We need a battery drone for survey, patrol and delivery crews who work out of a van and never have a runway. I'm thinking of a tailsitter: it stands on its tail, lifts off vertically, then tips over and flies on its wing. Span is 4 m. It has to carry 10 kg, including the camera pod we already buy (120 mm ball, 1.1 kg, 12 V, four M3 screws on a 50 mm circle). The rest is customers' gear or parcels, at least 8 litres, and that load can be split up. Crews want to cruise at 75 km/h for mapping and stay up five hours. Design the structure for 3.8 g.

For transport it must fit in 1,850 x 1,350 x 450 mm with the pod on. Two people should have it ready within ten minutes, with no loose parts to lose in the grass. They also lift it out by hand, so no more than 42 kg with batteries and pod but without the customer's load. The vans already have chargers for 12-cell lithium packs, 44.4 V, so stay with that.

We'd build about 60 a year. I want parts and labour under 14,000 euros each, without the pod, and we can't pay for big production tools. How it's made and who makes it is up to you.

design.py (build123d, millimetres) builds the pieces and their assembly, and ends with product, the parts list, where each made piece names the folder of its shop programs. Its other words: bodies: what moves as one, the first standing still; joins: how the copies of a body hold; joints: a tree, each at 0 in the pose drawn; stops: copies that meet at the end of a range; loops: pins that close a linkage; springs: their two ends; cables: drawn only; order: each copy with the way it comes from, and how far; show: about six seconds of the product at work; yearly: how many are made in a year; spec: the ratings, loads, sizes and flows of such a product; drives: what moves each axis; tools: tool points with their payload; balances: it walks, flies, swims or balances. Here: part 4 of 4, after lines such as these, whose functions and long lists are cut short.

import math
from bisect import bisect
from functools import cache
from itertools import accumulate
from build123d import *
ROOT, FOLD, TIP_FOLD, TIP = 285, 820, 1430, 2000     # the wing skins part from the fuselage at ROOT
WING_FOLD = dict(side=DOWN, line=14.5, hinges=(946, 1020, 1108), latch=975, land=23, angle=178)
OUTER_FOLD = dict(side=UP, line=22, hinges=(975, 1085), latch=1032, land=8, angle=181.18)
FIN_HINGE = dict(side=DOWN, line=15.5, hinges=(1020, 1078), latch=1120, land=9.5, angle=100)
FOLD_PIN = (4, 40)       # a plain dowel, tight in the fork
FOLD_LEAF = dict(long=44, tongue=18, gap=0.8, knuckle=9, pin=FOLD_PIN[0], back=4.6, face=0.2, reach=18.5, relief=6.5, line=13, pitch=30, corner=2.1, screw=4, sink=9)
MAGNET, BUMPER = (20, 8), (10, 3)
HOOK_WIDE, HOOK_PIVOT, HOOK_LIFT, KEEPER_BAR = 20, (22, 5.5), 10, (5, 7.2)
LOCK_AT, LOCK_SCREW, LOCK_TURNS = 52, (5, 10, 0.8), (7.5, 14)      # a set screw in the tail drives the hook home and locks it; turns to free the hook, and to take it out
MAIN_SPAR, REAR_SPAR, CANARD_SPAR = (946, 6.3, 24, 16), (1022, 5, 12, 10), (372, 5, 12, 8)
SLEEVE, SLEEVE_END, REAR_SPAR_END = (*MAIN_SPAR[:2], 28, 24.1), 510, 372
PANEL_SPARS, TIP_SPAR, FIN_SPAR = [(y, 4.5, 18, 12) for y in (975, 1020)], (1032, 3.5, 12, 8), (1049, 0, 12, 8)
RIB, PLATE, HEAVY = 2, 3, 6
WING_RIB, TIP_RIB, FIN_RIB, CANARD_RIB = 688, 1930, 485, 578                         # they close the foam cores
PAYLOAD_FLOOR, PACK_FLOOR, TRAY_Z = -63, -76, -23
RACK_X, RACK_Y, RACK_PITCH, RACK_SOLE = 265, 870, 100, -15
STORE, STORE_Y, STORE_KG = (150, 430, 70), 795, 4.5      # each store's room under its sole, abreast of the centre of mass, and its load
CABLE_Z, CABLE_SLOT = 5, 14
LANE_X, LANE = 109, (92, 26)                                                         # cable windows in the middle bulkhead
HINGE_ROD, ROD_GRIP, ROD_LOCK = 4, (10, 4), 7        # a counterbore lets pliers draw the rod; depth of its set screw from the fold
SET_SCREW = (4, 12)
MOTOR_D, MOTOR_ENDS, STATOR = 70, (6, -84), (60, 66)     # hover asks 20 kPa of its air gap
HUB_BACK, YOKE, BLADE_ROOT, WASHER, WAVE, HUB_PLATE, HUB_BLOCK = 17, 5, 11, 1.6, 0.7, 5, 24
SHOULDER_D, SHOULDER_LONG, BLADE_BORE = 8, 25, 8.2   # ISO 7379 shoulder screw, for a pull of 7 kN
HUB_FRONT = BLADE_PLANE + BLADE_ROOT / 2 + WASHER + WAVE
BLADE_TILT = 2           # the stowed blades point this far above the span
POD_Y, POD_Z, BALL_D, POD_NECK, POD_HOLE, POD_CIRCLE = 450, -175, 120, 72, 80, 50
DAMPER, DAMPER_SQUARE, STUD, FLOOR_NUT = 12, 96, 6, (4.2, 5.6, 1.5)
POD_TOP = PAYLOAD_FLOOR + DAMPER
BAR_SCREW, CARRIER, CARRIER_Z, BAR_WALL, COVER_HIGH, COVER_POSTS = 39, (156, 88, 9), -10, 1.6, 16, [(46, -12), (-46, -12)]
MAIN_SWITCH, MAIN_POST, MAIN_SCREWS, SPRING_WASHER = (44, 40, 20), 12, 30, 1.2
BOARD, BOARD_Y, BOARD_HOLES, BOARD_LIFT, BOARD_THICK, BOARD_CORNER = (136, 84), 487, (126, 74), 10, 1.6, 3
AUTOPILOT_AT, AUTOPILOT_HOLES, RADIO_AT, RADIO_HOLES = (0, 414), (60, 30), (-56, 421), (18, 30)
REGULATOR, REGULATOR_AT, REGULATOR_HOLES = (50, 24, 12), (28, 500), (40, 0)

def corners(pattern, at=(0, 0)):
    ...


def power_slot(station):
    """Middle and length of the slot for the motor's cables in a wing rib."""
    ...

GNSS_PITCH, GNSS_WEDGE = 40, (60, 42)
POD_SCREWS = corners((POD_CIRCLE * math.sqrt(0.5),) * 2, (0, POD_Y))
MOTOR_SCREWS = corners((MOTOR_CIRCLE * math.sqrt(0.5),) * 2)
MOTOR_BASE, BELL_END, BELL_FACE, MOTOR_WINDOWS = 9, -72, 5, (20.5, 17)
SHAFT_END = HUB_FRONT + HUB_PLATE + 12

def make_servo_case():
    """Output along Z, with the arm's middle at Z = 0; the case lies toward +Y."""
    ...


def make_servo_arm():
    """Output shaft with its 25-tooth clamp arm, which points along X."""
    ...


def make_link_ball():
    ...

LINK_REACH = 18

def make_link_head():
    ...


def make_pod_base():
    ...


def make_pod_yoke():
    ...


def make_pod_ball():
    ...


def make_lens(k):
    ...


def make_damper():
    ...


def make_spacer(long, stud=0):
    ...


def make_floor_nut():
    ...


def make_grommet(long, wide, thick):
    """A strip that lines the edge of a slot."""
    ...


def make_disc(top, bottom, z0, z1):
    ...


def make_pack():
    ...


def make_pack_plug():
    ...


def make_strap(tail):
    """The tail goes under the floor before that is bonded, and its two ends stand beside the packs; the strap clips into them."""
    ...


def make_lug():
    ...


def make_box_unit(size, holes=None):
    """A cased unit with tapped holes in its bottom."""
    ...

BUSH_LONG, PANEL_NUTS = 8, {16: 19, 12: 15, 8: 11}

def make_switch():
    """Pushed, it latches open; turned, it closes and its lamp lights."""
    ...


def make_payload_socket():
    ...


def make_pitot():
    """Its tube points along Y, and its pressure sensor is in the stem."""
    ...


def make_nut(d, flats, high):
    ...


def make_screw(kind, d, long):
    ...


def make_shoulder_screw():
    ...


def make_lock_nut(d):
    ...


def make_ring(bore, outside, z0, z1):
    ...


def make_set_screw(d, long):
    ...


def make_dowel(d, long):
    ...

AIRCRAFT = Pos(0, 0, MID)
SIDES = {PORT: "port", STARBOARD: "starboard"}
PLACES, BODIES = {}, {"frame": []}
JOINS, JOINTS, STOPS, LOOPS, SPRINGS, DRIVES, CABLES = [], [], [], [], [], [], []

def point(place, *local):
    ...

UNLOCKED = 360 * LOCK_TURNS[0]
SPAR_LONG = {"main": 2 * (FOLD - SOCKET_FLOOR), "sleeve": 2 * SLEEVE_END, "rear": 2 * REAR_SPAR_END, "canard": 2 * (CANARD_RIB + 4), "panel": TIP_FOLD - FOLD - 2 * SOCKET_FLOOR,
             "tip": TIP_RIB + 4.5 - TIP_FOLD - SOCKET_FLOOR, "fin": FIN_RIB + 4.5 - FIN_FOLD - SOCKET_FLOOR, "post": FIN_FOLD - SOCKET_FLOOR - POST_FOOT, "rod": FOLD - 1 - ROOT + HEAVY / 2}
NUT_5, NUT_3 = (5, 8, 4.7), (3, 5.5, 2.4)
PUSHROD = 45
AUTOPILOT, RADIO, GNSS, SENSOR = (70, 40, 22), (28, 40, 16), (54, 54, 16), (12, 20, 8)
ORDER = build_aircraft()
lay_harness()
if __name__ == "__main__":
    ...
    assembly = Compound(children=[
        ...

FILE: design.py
        *[place * make_servo_case() for place in PLACES["Servo"]],  # Servo
        *[place * make_servo_arm() for place in PLACES["Servo arm"]],  # Servo arm
        *[place * make_link_head() for place in PLACES["Ball link"]],  # Ball link
        *[place * make_link_ball() for place in PLACES["Ball link ball"]],  # Ball link ball
        *[place * make_ring(0, 3, -PUSHROD, 0) for place in PLACES["Pushrod"]],  # Pushrod
        *[place * make_pod_base() for place in PLACES["Pod base"]],  # Pod base
        *[place * make_pod_yoke() for place in PLACES["Pod yoke"]],  # Pod yoke
        *[place * make_pod_ball() for place in PLACES["Pod ball"]],  # Pod ball
        *[place * make_lens(0) for place in PLACES["Zoom lens"]],  # Zoom lens
        *[place * make_lens(1) for place in PLACES["Thermal lens"]],  # Thermal lens
        *[place * make_lens(2) for place in PLACES["Range finder lens"]],  # Range finder lens
        *[place * make_damper() for place in PLACES["Damper"]],  # Damper
        *[place * make_spacer(TRAY_Z - PAYLOAD_FLOOR, STUD) for place in PLACES["Tray post"]],  # Tray post
        *[place * make_floor_nut() for place in PLACES["Floor nut"]],  # Floor nut
        *[place * make_grommet(power_slot(ROOT)[1], CABLE_SLOT, HEAVY) for place in PLACES["Root grommet"]],  # Root grommet
        *[place * make_grommet(power_slot(WING_RIB)[1], CABLE_SLOT, RIB) for place in PLACES["Rib grommet"]],  # Rib grommet
        *[place * make_grommet(*LANE, PLATE) for place in PLACES["Bulkhead grommet"]],  # Bulkhead grommet
        *[place * make_disc(MAGNET[0], MAGNET[0], 0, MAGNET[1]) for place in PLACES["Stow magnet"]],  # Stow magnet
        *[place * make_disc(BUMPER[0], 8.4, -BUMPER[1], 0) for place in PLACES["Stow bumper"]],  # Stow bumper
        *[place * make_spacer(BOARD_LIFT) for place in PLACES["Board spacer"]],  # Board spacer
        *[place * make_pack() for place in PLACES["Battery pack"]],  # Battery pack
        *[place * make_pack_plug() for place in PLACES["Pack plug"]],  # Pack plug
        *[place * make_strap(False) for place in PLACES["Pack strap"]],  # Pack strap
        *[place * make_strap(True) for place in PLACES["Strap tail"]],  # Strap tail
        *[place * make_lug() for place in PLACES["Cable lug"]],  # Cable lug
        *[place * make_box_unit(SENSOR) for place in PLACES["Current sensor"]],  # Current sensor
        *[place * make_box_unit(AUTOPILOT, AUTOPILOT_HOLES) for place in PLACES["Autopilot"]],  # Autopilot
        *[place * make_box_unit(RADIO, RADIO_HOLES) for place in PLACES["Radio"]],  # Radio
        *[place * make_box_unit(GNSS, (GNSS_PITCH, 0)) for place in PLACES["Satellite receiver"]],  # Satellite receiver
        *[place * make_switch() for place in PLACES["Arming switch"]],  # Arming switch
        *[place * make_nut(16, PANEL_NUTS[16], 3) for place in PLACES["Switch nut"]],  # Switch nut
        *[place * make_pitot() for place in PLACES["Airspeed probe"]],  # Airspeed probe
        *[place * make_nut(8, PANEL_NUTS[8], 3) for place in PLACES["Probe nut"]],  # Probe nut
        *[place * make_payload_socket() for place in PLACES["Payload socket"]],  # Payload socket
        *[place * make_nut(12, PANEL_NUTS[12], 3) for place in PLACES["Socket nut"]],  # Socket nut
        *[place * make_screw("ISO7380", 3, 6) for place in PLACES["Button screw M3x6"]],  # Button screw M3x6

        *[place * make_screw("ISO7380", 3, 8) for place in PLACES["Button screw M3x8"]],  # Button screw M3x8
        *[place * make_screw("ISO7380", 3, 16) for place in PLACES["Button screw M3x16"]],  # Button screw M3x16
        *[place * make_screw("ISO7380", 4, 10) for place in PLACES["Button screw M4x10"]],  # Button screw M4x10
        *[place * make_screw("ISO7380", 5, 12) for place in PLACES["Button screw M5x12"]],  # Button screw M5x12
        *[place * make_screw("ISO4762", 5, 12) for place in PLACES["Cap screw M5x12"]],  # Cap screw M5x12
        *[place * make_screw("ISO10642", 5, 20) for place in PLACES["Countersunk screw M5x20"]],  # Countersunk screw M5x20
        *[place * make_set_screw(*LOCK_SCREW[:2]) for place in PLACES["Latch lock screw"]],  # Latch lock screw
        *[place * make_nut(*NUT_3) for place in PLACES["Nut M3"]],  # Nut M3
        *[place * make_nut(*NUT_5) for place in PLACES["Nut M5"]],  # Nut M5
        *[place * make_ring(5.3, 11, 0, SPRING_WASHER) for place in PLACES["Spring washer M5"]],  # Spring washer M5
        *[place * make_screw("ISO10642", 4, 10) for place in PLACES["Countersunk screw M4x10"]],  # Countersunk screw M4x10
        *[place * make_screw("ISO10642", 5, 14) for place in PLACES["Countersunk screw M5x14"]],  # Countersunk screw M5x14
        *[place * make_shoulder_screw() for place in PLACES["Blade bolt"]],  # Blade bolt
        *[place * make_ring(6.4, 12, 0, WASHER) for place in PLACES["Washer M6"]],  # Washer M6
        *[place * make_ring(8.4, 16, 0, 0.5) for place in PLACES["Wave washer"]],  # Wave washer
        *[place * make_set_screw(*SET_SCREW) for place in PLACES["Set screw M4x12"]],  # Set screw M4x12
        *[place * make_screw("TAPPING", 2.9, 9.5) for place in PLACES["Tapping screw 2.9x9.5"]],  # Tapping screw 2.9x9.5
        *[place * make_lock_nut(3) for place in PLACES["Lock nut M3"]],  # Lock nut M3
        *[place * make_lock_nut(6) for place in PLACES["Lock nut M6"]],  # Lock nut M6
        *[place * make_ring(4.3, 9, 0, FOLD_LEAF["gap"]) for place in PLACES["Friction washer"]],  # Friction washer
        *[place * make_ring(8.4, 16, 0, WASHER) for place in PLACES["Blade washer"]],  # Blade washer
        *[place * make_ring(3, 4, -4, 0) for place in PLACES["Insert M3"]],  # Insert M3
        *[place * make_dowel(4, 40) for place in PLACES["Latch pin"]],  # Latch pin
        *[place * make_dowel(*FOLD_PIN) for place in PLACES["Fold hinge pin"]],  # Fold hinge pin
        *[place * make_dowel(3, 22) for place in PLACES["Hatch hinge pin"]],  # Hatch hinge pin
        *[place * make_dowel(3, 12) for place in PLACES["Bolt knob"]],  # Bolt knob
        *[place * make_dowel(4, 24) for place in PLACES["Hub pin"]],  # Hub pin
    ])

PAINT, DARK, BRIGHT, BLACK, POD_GREY = "#8095ab paint", "#2b2d30 plastic", "aluminium", "#2e3232 paint", "#8d979c paint"
FOAM = "#d9d2b0 plastic"
MOTOR = "air-cooled brushless outrunner motor 70 x 90, stator 60 x 66, 210 rpm/V, 44 V 6.5 kW, 10 kW for 20 s, on two sealed ball bearings"
BLADES = "carbon-epoxy folding propeller blade for a 620 mm disc, {}-hand, 8 mm steel bush, 8500 rpm, balanced in pairs"
SERVO = "sealed brushless servo 40 x 20, 7.4 V, steel gears 300:1, 5 N m, with clamp arm"
POD = "three-sensor camera gimbal 12 V 15 W, with direct pan and tilt motors, encoders, slip ring and Ethernet video"


def made(folder, material, finish, **more):
    return {"folder": folder, "material": material, "finish": finish, **more}


def bought(name, **more):
    return {"bought": name, **more}


def carbon_tube(spar, long):
    return bought(f"carbon fibre tube {spar[2]} x {spar[3]}, {long:g} long", material="carbon fibre", finish="black plastic", grams=round(1.55e-3 * math.pi / 4 * (spar[2] ** 2 - spar[3] ** 2) * long))


def tapped(d, pitch, start, end):
    return {"male": False, "d": d, "pitch": pitch, "from": list(start), "to": list(end)}


def threaded(d, pitch, z0, z1):
    return {"male": True, "d": d, "pitch": pitch, "from": [0, 0, z0], "to": [0, 0, z1]}


def panel_nut(d):
    return bought(f"panel nut M{d} x 1", material="brass C360", finish="steel", grams=round(d / 6, 1), threads=[tapped(d, 1, (0, 0, 0), (0, 0, 3))])


def feet(pattern):
    return [tapped(3, 0.5, (x, y, 0), (x, y, 7)) for x, y in sorted(set(corners(pattern)))]


def unfolding(wing=0, tip=0, fin=0):
    return {"fin fold": fin, **{f"{name} fold {side}": angle for side in SIDES.values() for name, angle in (("wing", wing), ("tip", tip))}}


def latches(angle):
    return {f"{name} latch": angle for name in unfolding()}


def locks(angle):
    return {f"{name} lock": angle for name in unfolding()}


def flying(turns, port, starboard):
    return {"propeller port": 360 * turns, "propeller starboard": 360 * turns, "servo port": port, "servo starboard": starboard}


STORES = {f"Payload beam-{k}": point(AIRCRAFT, hand * RACK_X, STORE_Y, RACK_SOLE - STORE[2] / 2) for k, hand in enumerate(SIDES, 1)}
BLADES_OUT = {f"blade {side} {k}": 90 + v * BLADE_TILT for side in SIDES.values() for k, v in ((1, -1), (2, 1))}

product = {
    "name": "Folding canard tailsitter, 4 m span",
    "yearly": 60,
    # The cap and countersunk screws are class 10.9; screws without a lock nut go in with removable threadlocker
    "pieces": {
        "Upper shell": made("upper_shell", "PC", PAINT),
        "Lower shell": made("lower_shell", "PC", PAINT),
        "Front hatch": made("front_hatch", "PC", PAINT),
        "Front hatch frame": made("front_hatch_frame", "PA12", DARK),
        "Front hatch seal": bought("self-adhesive foam sealing tape 6 x 3", material="foam", finish="black rubber", grams=3),
        "Rear hatch": made("rear_hatch", "PC", PAINT),
        "Rear hatch frame": made("rear_hatch_frame", "PA12", DARK),
        "Rear hatch seal": bought("self-adhesive foam sealing tape 6 x 3", material="foam", finish="black rubber", grams=3),
        "Wing skin upper port": made("wing_skin_upper_port", "PC", PAINT),
        "Panel skin upper port": made("panel_skin_upper_port", "PC", PAINT),
        "Tip skin upper port": made("tip_skin_upper_port", "PC", PAINT),
        "Canard skin upper port": made("canard_skin_upper_port", "PC", PAINT),
        "Wing skin lower port": made("wing_skin_lower_port", "PC", PAINT),
        "Panel skin lower port": made("panel_skin_lower_port", "PC", PAINT),
        "Tip skin lower port": made("tip_skin_lower_port", "PC", PAINT),
        "Canard skin lower port": made("canard_skin_lower_port", "PC", PAINT),
        "Wing skin upper starboard": made("wing_skin_upper_starboard", "PC", PAINT),
        "Panel skin upper starboard": made("panel_skin_upper_starboard", "PC", PAINT),
        "Tip skin upper starboard": made("tip_skin_upper_starboard", "PC", PAINT),
        "Canard skin upper starboard": made("canard_skin_upper_starboard", "PC", PAINT),
        "Wing skin lower starboard": made("wing_skin_lower_starboard", "PC", PAINT),
        "Panel skin lower starboard": made("panel_skin_lower_starboard", "PC", PAINT),
        "Tip skin lower starboard": made("tip_skin_lower_starboard", "PC", PAINT),
        "Canard skin lower starboard": made("canard_skin_lower_starboard", "PC", PAINT),
        "Fin skin upper": made("fin_skin_upper", "PC", PAINT),
        "Fin skin lower": made("fin_skin_lower", "PC", PAINT),
        "Elevon skin": made("elevon_skin", "PC", PAINT),
        "Fin stub": made("fin_stub", "PA12", PAINT),
        "Canard root rib": made("canard_root_rib", "phenolic laminate", DARK),
        "Root rib": made("root_rib", "phenolic laminate", DARK),
        "Wing rib 1": made("wing_rib_1", "phenolic laminate", DARK),
        "Tip rib 1": made("tip_rib_1", "phenolic laminate", DARK),
        "Fin rib 1": made("fin_rib_1", "phenolic laminate", DARK),
        "Canard rib 1": made("canard_rib_1", "phenolic laminate", DARK),
        "Wing core port": made("wing_core_port", "foam", FOAM),
        "Wing core starboard": made("wing_core_starboard", "foam", FOAM),
        "Panel core port": made("panel_core_port", "foam", FOAM),
        "Panel core starboard": made("panel_core_starboard", "foam", FOAM),
        "Tip core port": made("tip_core_port", "foam", FOAM),
        "Tip core starboard": made("tip_core_starboard", "foam", FOAM),
        "Canard core port": made("canard_core_port", "foam", FOAM),
        "Canard core starboard": made("canard_core_starboard", "foam", FOAM),
        "Fin core": made("fin_core", "foam", FOAM),
        "Elevon core": made("elevon_core", "foam", FOAM),
        "Nose strip": made("nose_strip", "PA12", DARK),
        "Tail strip": made("tail_strip", "PA12", DARK),
        "Canard front strip port": made("canard_front_strip_port", "PA12", DARK),
        "Canard front strip starboard": made("canard_front_strip_starboard", "PA12", DARK),
        "Canard rear strip port": made("canard_rear_strip_port", "PA12", DARK),
        "Canard rear strip starboard": made("canard_rear_strip_starboard", "PA12", DARK),
        "Wing strip port": made("wing_strip_port", "PA12", DARK),
        "Wing strip starboard": made("wing_strip_starboard", "PA12", DARK),
        "Nose bulkhead": made("nose_bulkhead", "phenolic laminate", DARK),
        "Middle bulkhead": made("middle_bulkhead", "phenolic laminate", DARK),
        "Spar bulkhead": made("spar_bulkhead", "phenolic laminate", DARK),
        "Tail bulkhead": made("tail_bulkhead", "phenolic laminate", DARK),
        "Rear web": made("rear_web", "phenolic laminate", DARK),
        "Elevon rib": made("elevon_rib", "phenolic laminate", DARK),
        "Payload floor": made("payload_floor", "phenolic laminate", DARK),
        "Pack floor": made("pack_floor", "phenolic laminate", DARK),
        "Pack stop": made("pack_stop", "phenolic laminate", DARK),
        "Floor bearer": made("floor_bearer", "phenolic laminate", DARK),
        "Payload beam": made("payload_beam", "aluminium 6061-T6", BRIGHT),
        "Receiver bracket": made("receiver_bracket", "PA12", DARK),
        "Pod plate": made("pod_plate", "phenolic laminate", DARK),
        "Avionics tray": made("avionics_tray", "phenolic laminate", DARK),
        "Leg": made("leg", "phenolic laminate", PAINT),
        "Foot pad": made("foot_pad", "rubber", "black rubber"),
        "Fin pad": made("fin_pad", "rubber", "#8095ab rubber"),
        "Tip pad": made("tip_pad", "rubber", "#8095ab rubber"),
        "Post socket": made("post_socket", "PA12", DARK),
        "Main spar": carbon_tube(MAIN_SPAR, SPAR_LONG["main"]),
        "Main spar sleeve": carbon_tube(SLEEVE, SPAR_LONG["sleeve"]),
        "Rear spar": carbon_tube(REAR_SPAR, SPAR_LONG["rear"]),
        "Canard spar": carbon_tube(CANARD_SPAR, SPAR_LONG["canard"]),
        "Panel spar": carbon_tube(PANEL_SPARS[0], SPAR_LONG["panel"]),
        "Tip spar": carbon_tube(TIP_SPAR, SPAR_LONG["tip"]),
        "Fin spar": carbon_tube(FIN_SPAR, SPAR_LONG["fin"]),
        "Fin post": carbon_tube(FIN_SPAR, SPAR_LONG["post"]),
        "Elevon hinge rod": bought(f"ground stainless rod {HINGE_ROD} h9, {SPAR_LONG['rod']:g} long", material="stainless steel 304", finish="stainless steel", grams=53),
        "Wing fold rib port": made("wing_fold_rib_port", "aluminium 7075-T6", PAINT),
        "Wing fold rib starboard": made("wing_fold_rib_starboard", "aluminium 7075-T6", PAINT),
        "Panel root fold rib port": made("panel_root_fold_rib_port", "aluminium 6061-T6", PAINT),
        "Panel root fold rib starboard": made("panel_root_fold_rib_starboard", "aluminium 6061-T6", PAINT),
        "Panel end fold rib port": made("panel_end_fold_rib_port", "aluminium 6061-T6", PAINT),
        "Panel end fold rib starboard": made("panel_end_fold_rib_starboard", "aluminium 6061-T6", PAINT),
        "Tip fold rib port": made("tip_fold_rib_port", "aluminium 6061-T6", PAINT),
        "Tip fold rib starboard": made("tip_fold_rib_starboard", "aluminium 6061-T6", PAINT),
        "Stub fold rib": made("stub_fold_rib", "aluminium 6061-T6", PAINT),
        "Fin fold rib": made("fin_fold_rib", "aluminium 6061-T6", PAINT),
        "Fold hinge fork": made("fold_hinge_fork", "aluminium 7075-T6", BRIGHT),
        "Fold hinge tongue": made("fold_hinge_tongue", "aluminium 7075-T6", BRIGHT),
        "Spar hinge fork": made("spar_hinge_fork", "aluminium 7075-T6", BRIGHT),
        "Spar hinge tongue": made("spar_hinge_tongue", "aluminium 7075-T6", BRIGHT),
        "Hatch hinge fork": made("hatch_hinge_fork", "aluminium 7075-T6", BRIGHT),
        "Hatch hinge tongue": made("hatch_hinge_tongue", "aluminium 7075-T6", BRIGHT),
        "Fin hinge tongue": made("fin_hinge_tongue", "aluminium 7075-T6", BRIGHT),
        "Latch base": made("latch_base", "aluminium 7075-T6", BRIGHT),
        "Latch hook": made("latch_hook", "aluminium 7075-T6", BRIGHT),
        "Latch keeper": made("latch_keeper", "aluminium 6061-T6", BRIGHT),
        "Latch spring": made("latch_spring", "stainless steel 304", "stainless steel"),
        "Bolt housing": made("bolt_housing", "aluminium 6061-T6", BRIGHT),
        "Bolt keeper": made("bolt_keeper", "aluminium 6061-T6", BRIGHT),
        "Hatch bolt": made("hatch_bolt", "stainless steel 303", "stainless steel"),
        "Bolt spring": made("bolt_spring", "stainless steel 304", "stainless steel"),
        "Hinge backing plate": made("hinge_backing_plate", "aluminium 6061-T6", BRIGHT),
        "Bolt backing plate": made("bolt_backing_plate", "aluminium 6061-T6", BRIGHT),
        "Servo bay frame port": made("servo_bay_frame_port", "PA12", DARK),
        "Controller bay frame port": made("controller_bay_frame_port", "PA12", DARK),
        "Servo cover port": made("servo_cover_port", "PA12", PAINT),
        "Blade port": bought(BLADES.format("right"), material="carbon fibre", finish="#35352f plastic", grams=80),
        "Servo bay frame starboard": made("servo_bay_frame_starboard", "PA12", DARK),
        "Controller bay frame starboard": made("controller_bay_frame_starboard", "PA12", DARK),
        "Servo cover starboard": made("servo_cover_starboard", "PA12", PAINT),
        "Blade starboard": bought(BLADES.format("left"), material="carbon fibre", finish="#35352f plastic", grams=80),
        "Stow block port": made("stow_block_port", "PA12", PAINT),
        "Stow block starboard": made("stow_block_starboard", "PA12", PAINT),
        "Horn": made("horn", "PA12", DARK),
        "Motor ring": made("motor_ring", "aluminium 6061-T6", BRIGHT),
        "Motor plate": made("motor_plate", "aluminium 6061-T6", BRIGHT),
        "Hub": made("hub", "aluminium 7075-T6", BLACK),
        "Hub plate": made("hub_plate", "aluminium 7075-T6", BLACK),
        "Spinner": made("spinner", "aluminium 6061-T6", "#5a5e5e paint"),
        "Plus bus bar": made("plus_bus_bar", "copper", "copper"),
        "Minus bus bar": made("minus_bus_bar", "copper", "copper"),
        "Bus bar carrier": made("bus_bar_carrier", "PA12", DARK),
        "Bus bar cover": made("bus_bar_cover", "PA12", DARK),
        "Power board": made("power_board", "FR4", "green plastic"),
        "Motor stator": bought(MOTOR, finish="copper", grams=1180, threads=[tapped(5, 0.8, (x, y, MOTOR_ENDS[1]), (x, y, MOTOR_ENDS[1] + MOTOR_BASE)) for x, y in MOTOR_SCREWS]),
        "Motor rotor": bought(MOTOR, finish="aluminium", grams=640, threads=[threaded(8, 1.25, HUB_FRONT + HUB_PLATE - 1, SHAFT_END)]),
        "Motor bearing outer ring": bought(MOTOR, finish="steel", grams=6),
        "Motor bearing inner ring": bought(MOTOR, finish="steel", grams=4),
        "Motor controller": bought("brushless motor controller 14S 200 A, 300 A peak, with heat sink, enable input and keyed sockets", finish="dark grey paint", material="aluminium 6061-T6", grams=280),
        "Controller plug": bought("keyed plug with three bullet contacts, 200 A, 300 A peak", finish="black plastic", grams=18),
        "Controller supply plug": bought("keyed plug with two bullet contacts, 200 A, 300 A peak, and three signal pins between them", finish="yellow plastic", grams=18),
        "Main switch": bought("solid-state main switch 60 V 300 A with soft start, 5 V control", finish="dark grey paint", grams=90,
                              threads=[tapped(5, 0.8, (0, 0, PLATE + CARRIER[2]), (0, 0, 1)), *(tapped(3, 0.5, (0, v * MAIN_SCREWS / 2, 0), (0, v * MAIN_SCREWS / 2, -7)) for v in (1, -1))]),
        "Fuse holder": bought("in-line holder with blade fuse 58 V 15 A", finish="black plastic", grams=8),
        "Servo regulator": bought("step-down regulator 18 to 60 V in, 7.4 V 10 A out, 20 A peak", finish="aluminium", grams=35, threads=feet(REGULATOR_HOLES)),
        "Servo plug": bought("keyed latching plug, 3 poles, 10 A", finish="black plastic", grams=2),
        "Servo": bought(SERVO, finish="black plastic", grams=72),
        "Servo arm": bought(SERVO, finish="aluminium", grams=8),
        "Ball link": bought("ball link M3", finish="black plastic", grams=1, threads=[tapped(3, 0.5, (LINK_REACH, 0, 0), (LINK_REACH - 11, 0, 0))]),
        "Ball link ball": bought("ball link M3", finish="brass", grams=1),
        "Pushrod": bought("ROD M3x45"),
        "Pod base": bought(POD, finish=POD_GREY, grams=250, threads=[tapped(3, 0.5, (x, y - POD_Y, POD_TOP), (x, y - POD_Y, POD_TOP - 8)) for x, y in POD_SCREWS]),
        "Pod yoke": bought(POD, finish=POD_GREY, grams=260),
        "Pod ball": bought(POD, finish="#a9acad paint", grams=520),
        "Zoom lens": bought(POD, finish="#1c2f66 plastic", grams=15),
        "Thermal lens": bought(POD, finish="#22242c plastic", grams=8),
        "Range finder lens": bought(POD, finish="#22242c plastic", grams=4),
        "Damper": bought("silicone vibration mount 12 x 12, M3 stud and M3 female", finish="blue rubber", grams=3, threads=[threaded(3, 0.5, 0, -STUD), tapped(3, 0.5, (0, 0, DAMPER), (0, 0, DAMPER - 6))]),
        "Tray post": bought("hexagon spacer M3 x 40 with stud", finish="aluminium", grams=3, threads=[threaded(3, 0.5, 0, -STUD), tapped(3, 0.5, (0, 0, TRAY_Z - PAYLOAD_FLOOR), (0, 0, TRAY_Z - PAYLOAD_FLOOR - 10))]),
        "Floor nut": bought("knurled broaching nut M3 for laminates", finish="stainless steel", grams=0.3, threads=[tapped(3, 0.5, (0, 0, -FLOOR_NUT[2]), (0, 0, FLOOR_NUT[2]))]),
        "Root grommet": bought(f"rubber grommet strip for a wall of {HEAVY}", material="rubber EPDM", finish="black rubber", grams=2),
        "Rib grommet": bought(f"rubber grommet strip for a wall of {RIB}", material="rubber EPDM", finish="black rubber", grams=1),
        "Bulkhead grommet": bought(f"rubber grommet strip for a wall of {PLATE}", material="rubber EPDM", finish="black rubber", grams=2),
        "Stow magnet": bought("MAGNET 20x8"),
        "Stow bumper": bought("FOOT 10x3"),
        "Board spacer": bought("hexagon spacer M3 x 10", finish="brass", grams=1.5, threads=[tapped(3, 0.5, (0, 0, 0), (0, 0, BOARD_LIFT))]),
        # 465 Wh a litre and 280 Wh/kg: what the bay holds, and 46 kg allows with the full payload; charged outside the aircraft
        "Battery pack": bought("semi-solid lithium polymer battery pack 12S 44.4 V 44 Ah 6C with handle, protection board, fuse and thermistor", finish="#2c4f86 plastic", grams=7000),
        "Pack plug": bought("keyed latching anti-spark battery plug, 2 poles, 180 A, 400 A peak", finish="black plastic", grams=30),
        "Pack strap": bought("webbing strap 25 mm with two clips and cam buckle", material="fabric", finish="black plastic", grams=30),
        "Strap tail": bought("webbing 25 mm with a clip catch at each end", material="fabric", finish="black plastic", grams=15),
        "Cable lug": bought("crimp cable lug 16 mm2 M5", material="copper", finish="copper", grams=9),
        "Current sensor": bought("Hall current sensor 250 A for bus bars, 5 V", finish="blue plastic", grams=5),
        "Autopilot": bought("autopilot 5 V 3 W with damped inertial sensors and barometer", finish="orange plastic", grams=90, threads=feet(AUTOPILOT_HOLES)),
        "Radio": bought("data and video radio 12 V 4 W with Ethernet port and built-in antenna", finish="aluminium", grams=45, threads=feet(RADIO_HOLES)),
        "Satellite receiver": bought("satellite receiver with compass 5 V 0.5 W", finish="black plastic", grams=40, threads=feet((GNSS_PITCH, 0))),
        "Arming switch": bought("sealed latching stop button, turn to release, with indicator 5 V 0.1 W, bush M16 x 1", finish="red plastic", grams=20, threads=[threaded(16, 1, 0, -BUSH_LONG)]),
        "Switch nut": panel_nut(16),
        "Airspeed probe": bought("pitot-static probe with airspeed sensor 5 V 0.2 W, bush M8 x 1", finish="aluminium", grams=15, threads=[threaded(8, 1, 0, -BUSH_LONG)]),
        "Probe nut": panel_nut(8),
        "Payload socket": bought("M12 panel socket with cap, 4 poles, 60 V 4 A", finish="steel", grams=12, threads=[threaded(12, 1, 0, -BUSH_LONG)]),
        "Socket nut": panel_nut(12),
        "Button screw M3x6": bought("ISO7380 M3x6", finish="stainless steel"),
        "Button screw M3x8": bought("ISO7380 M3x8", finish="stainless steel"),
        "Button screw M3x16": bought("ISO7380 M3x16", finish="stainless steel"),
        "Button screw M4x10": bought("ISO7380 M4x10", finish="stainless steel"),
        "Button screw M5x12": bought("ISO7380 M5x12", finish="stainless steel"),
        "Cap screw M5x12": bought("ISO4762 M5x12", finish="zinc steel"),
        "Countersunk screw M5x20": bought("ISO10642 M5x20", finish="zinc steel"),
        "Latch lock screw": bought("ISO4026 M5x10", finish="stainless steel"),
        "Nut M3": bought("ISO4032 M3", finish="stainless steel"),
        "Nut M5": bought("ISO4032 M5", finish="stainless steel"),
        "Spring washer M5": bought("conical spring washer DIN 6796 M5", material="stainless spring steel 301", finish="stainless steel", grams=0.7),
        "Countersunk screw M4x10": bought("ISO10642 M4x10", finish="zinc steel"),
        "Countersunk screw M5x14": bought("ISO10642 M5x14", finish="zinc steel"),
        "Blade bolt": bought("shoulder screw ISO 7379 8 x 25, M6, class 12.9", finish="blackened steel", grams=17, threads=[threaded(6, 1, -SHOULDER_LONG, -SHOULDER_LONG - 11)]),
        "Washer M6": bought("ISO7089 M6", finish="stainless steel"),
        "Wave washer": bought("DIN137 M8"),
        "Set screw M4x12": bought("ISO4026 M4x12", finish="blackened steel"),
        "Tapping screw 2.9x9.5": bought("TAPPING 2.9x9.5", finish="stainless steel"),
        "Lock nut M3": bought("ISO10511 M3", finish="stainless steel"),
        "Lock nut M6": bought("ISO7040 M6", finish="stainless steel"),
        "Friction washer": bought("NYLON M4"),
        "Blade washer": bought("NYLON M8"),
        "Insert M3": bought("INSERT M3x4"),
        "Latch pin": bought("ISO2338 4x40", finish="stainless steel"),
        "Fold hinge pin": bought("ISO2338 4x40", finish="stainless steel"),
        "Hatch hinge pin": bought("ISO2338 3x22", finish="stainless steel"),
        "Bolt knob": bought("ISO2338 3x12", finish="stainless steel"),
        "Hub pin": bought("ISO2338 4x24", finish="stainless steel"),
    },
    "bodies": BODIES, "joins": JOINS, "joints": JOINTS, "stops": STOPS, "loops": LOOPS, "springs": SPRINGS, "drives": DRIVES,
    # Rails: 44.4 V from two 12-cell packs in parallel (250 A in hover, 420 A at full thrust), each through its own fuse and anti-spark plug, to the covered bus bars;
    #   the plugs are the disconnect. The power board takes 44.4 V, 6 A through a 15 A fuse at the bar. Behind a fuse each, it makes 5 V 1 A twice (autopilot and
    #   its backup) and 12 V 2 A (pod and radio), and feeds the payload socket (2 A) and two regulators, which give 7.4 V 10 A to one servo each.
    # Motors: 16 mm2 pairs from the bars, the plus one through a main switch, to a controller in each wing, and three phase leads of 16 mm2 on to the motor:
    #   167 A in hover and 237 A at full thrust, for which 39 V at the bars is enough. The controller senses the rotor and brakes it; throttle and enable come on the white lead.
    #   Its supply plug has plus, minus and three pins for throttle, enable and signal ground, and is keyed apart from the plug of the phases.
    # Servos: 7 A at stall, on red and brown cores of 1 mm2 from their regulators, and the pulse on the orange one; driver and position sensor are inside.
    # Pod: 12 V and serial line on the black lead, video to the radio on the blue Ethernet lead; its motor drivers and encoders are inside.
    # Sensors: two current sensors, the airspeed probe, the satellite receiver with compass, and the radio each have a grey lead to the autopilot;
    #   a divider on the power board gives it the packs' voltage.
    # Stop: the button in the belly (yellow leads), fed from either 5 V rail, holds both main switches and both controllers on, and its lamp shows it;
    #   pushed, it takes the motors off the packs. The operator starts and stops the propellers by radio, from a distance.
    # Signal leads run in braided sleeves, which are not drawn
    "cables": CABLES,
    "order": ORDER,
    # 10 kg with the pod: the other 9 are shared between the wing roots, close under the plane of the propeller shafts, and are hung once the wings are open
    "tools": [{"on": beam, "at": at, "payload_kg": STORE_KG} for beam, at in STORES.items()],
    "balances": True,
    "show": [{"move": locks(UNLOCKED), "seconds": 0.2},
             {"move": latches(HOOK_LIFT), "seconds": 0.2},
             {"move": unfolding(wing=WING_FOLD["angle"], fin=FIN_HINGE["angle"]), "seconds": 1.4},
             {"move": {**unfolding(WING_FOLD["angle"], OUTER_FOLD["angle"], FIN_HINGE["angle"]), **BLADES_OUT}, "seconds": 1.2},
             {"move": latches(0), "seconds": 0.2},
             {"move": locks(0), "seconds": 0.2},
             {"move": {**flying(3, 20, 20), "pan": 100, "tilt": 30}, "seconds": 1, "steady": True},
             {"move": {**flying(6, -20, -20), "pan": 0, "tilt": 90}, "seconds": 1, "steady": True},
             {"move": {**flying(9, 20, -20), "pan": -100, "tilt": 30}, "seconds": 1, "steady": True}],
    # 1640 is the width over the fold ribs, and each latch hook stands 10 beyond; the mass is 46 kg at take-off, less 9 kg of payload beside the pod
    "spec": {"size": [1640, 1200, None], "grams": 37000, "volts": 44.4,
             "loads": [*({"on": beam, "newtons": 45, "way": [0, 0, -1], "at": at} for beam, at in STORES.items()),
                       *({"on": f"Motor plate-{k}", "newtons": 310, "way": [0, -1, 0]} for k in (1, 2)),      # full thrust
                       *({"on": f"Wing fold rib {side}-1", "newtons": 420, "way": [0, 0, 1]} for side in SIDES.values())]},      # an outer wing's lift at 3.8 g
}
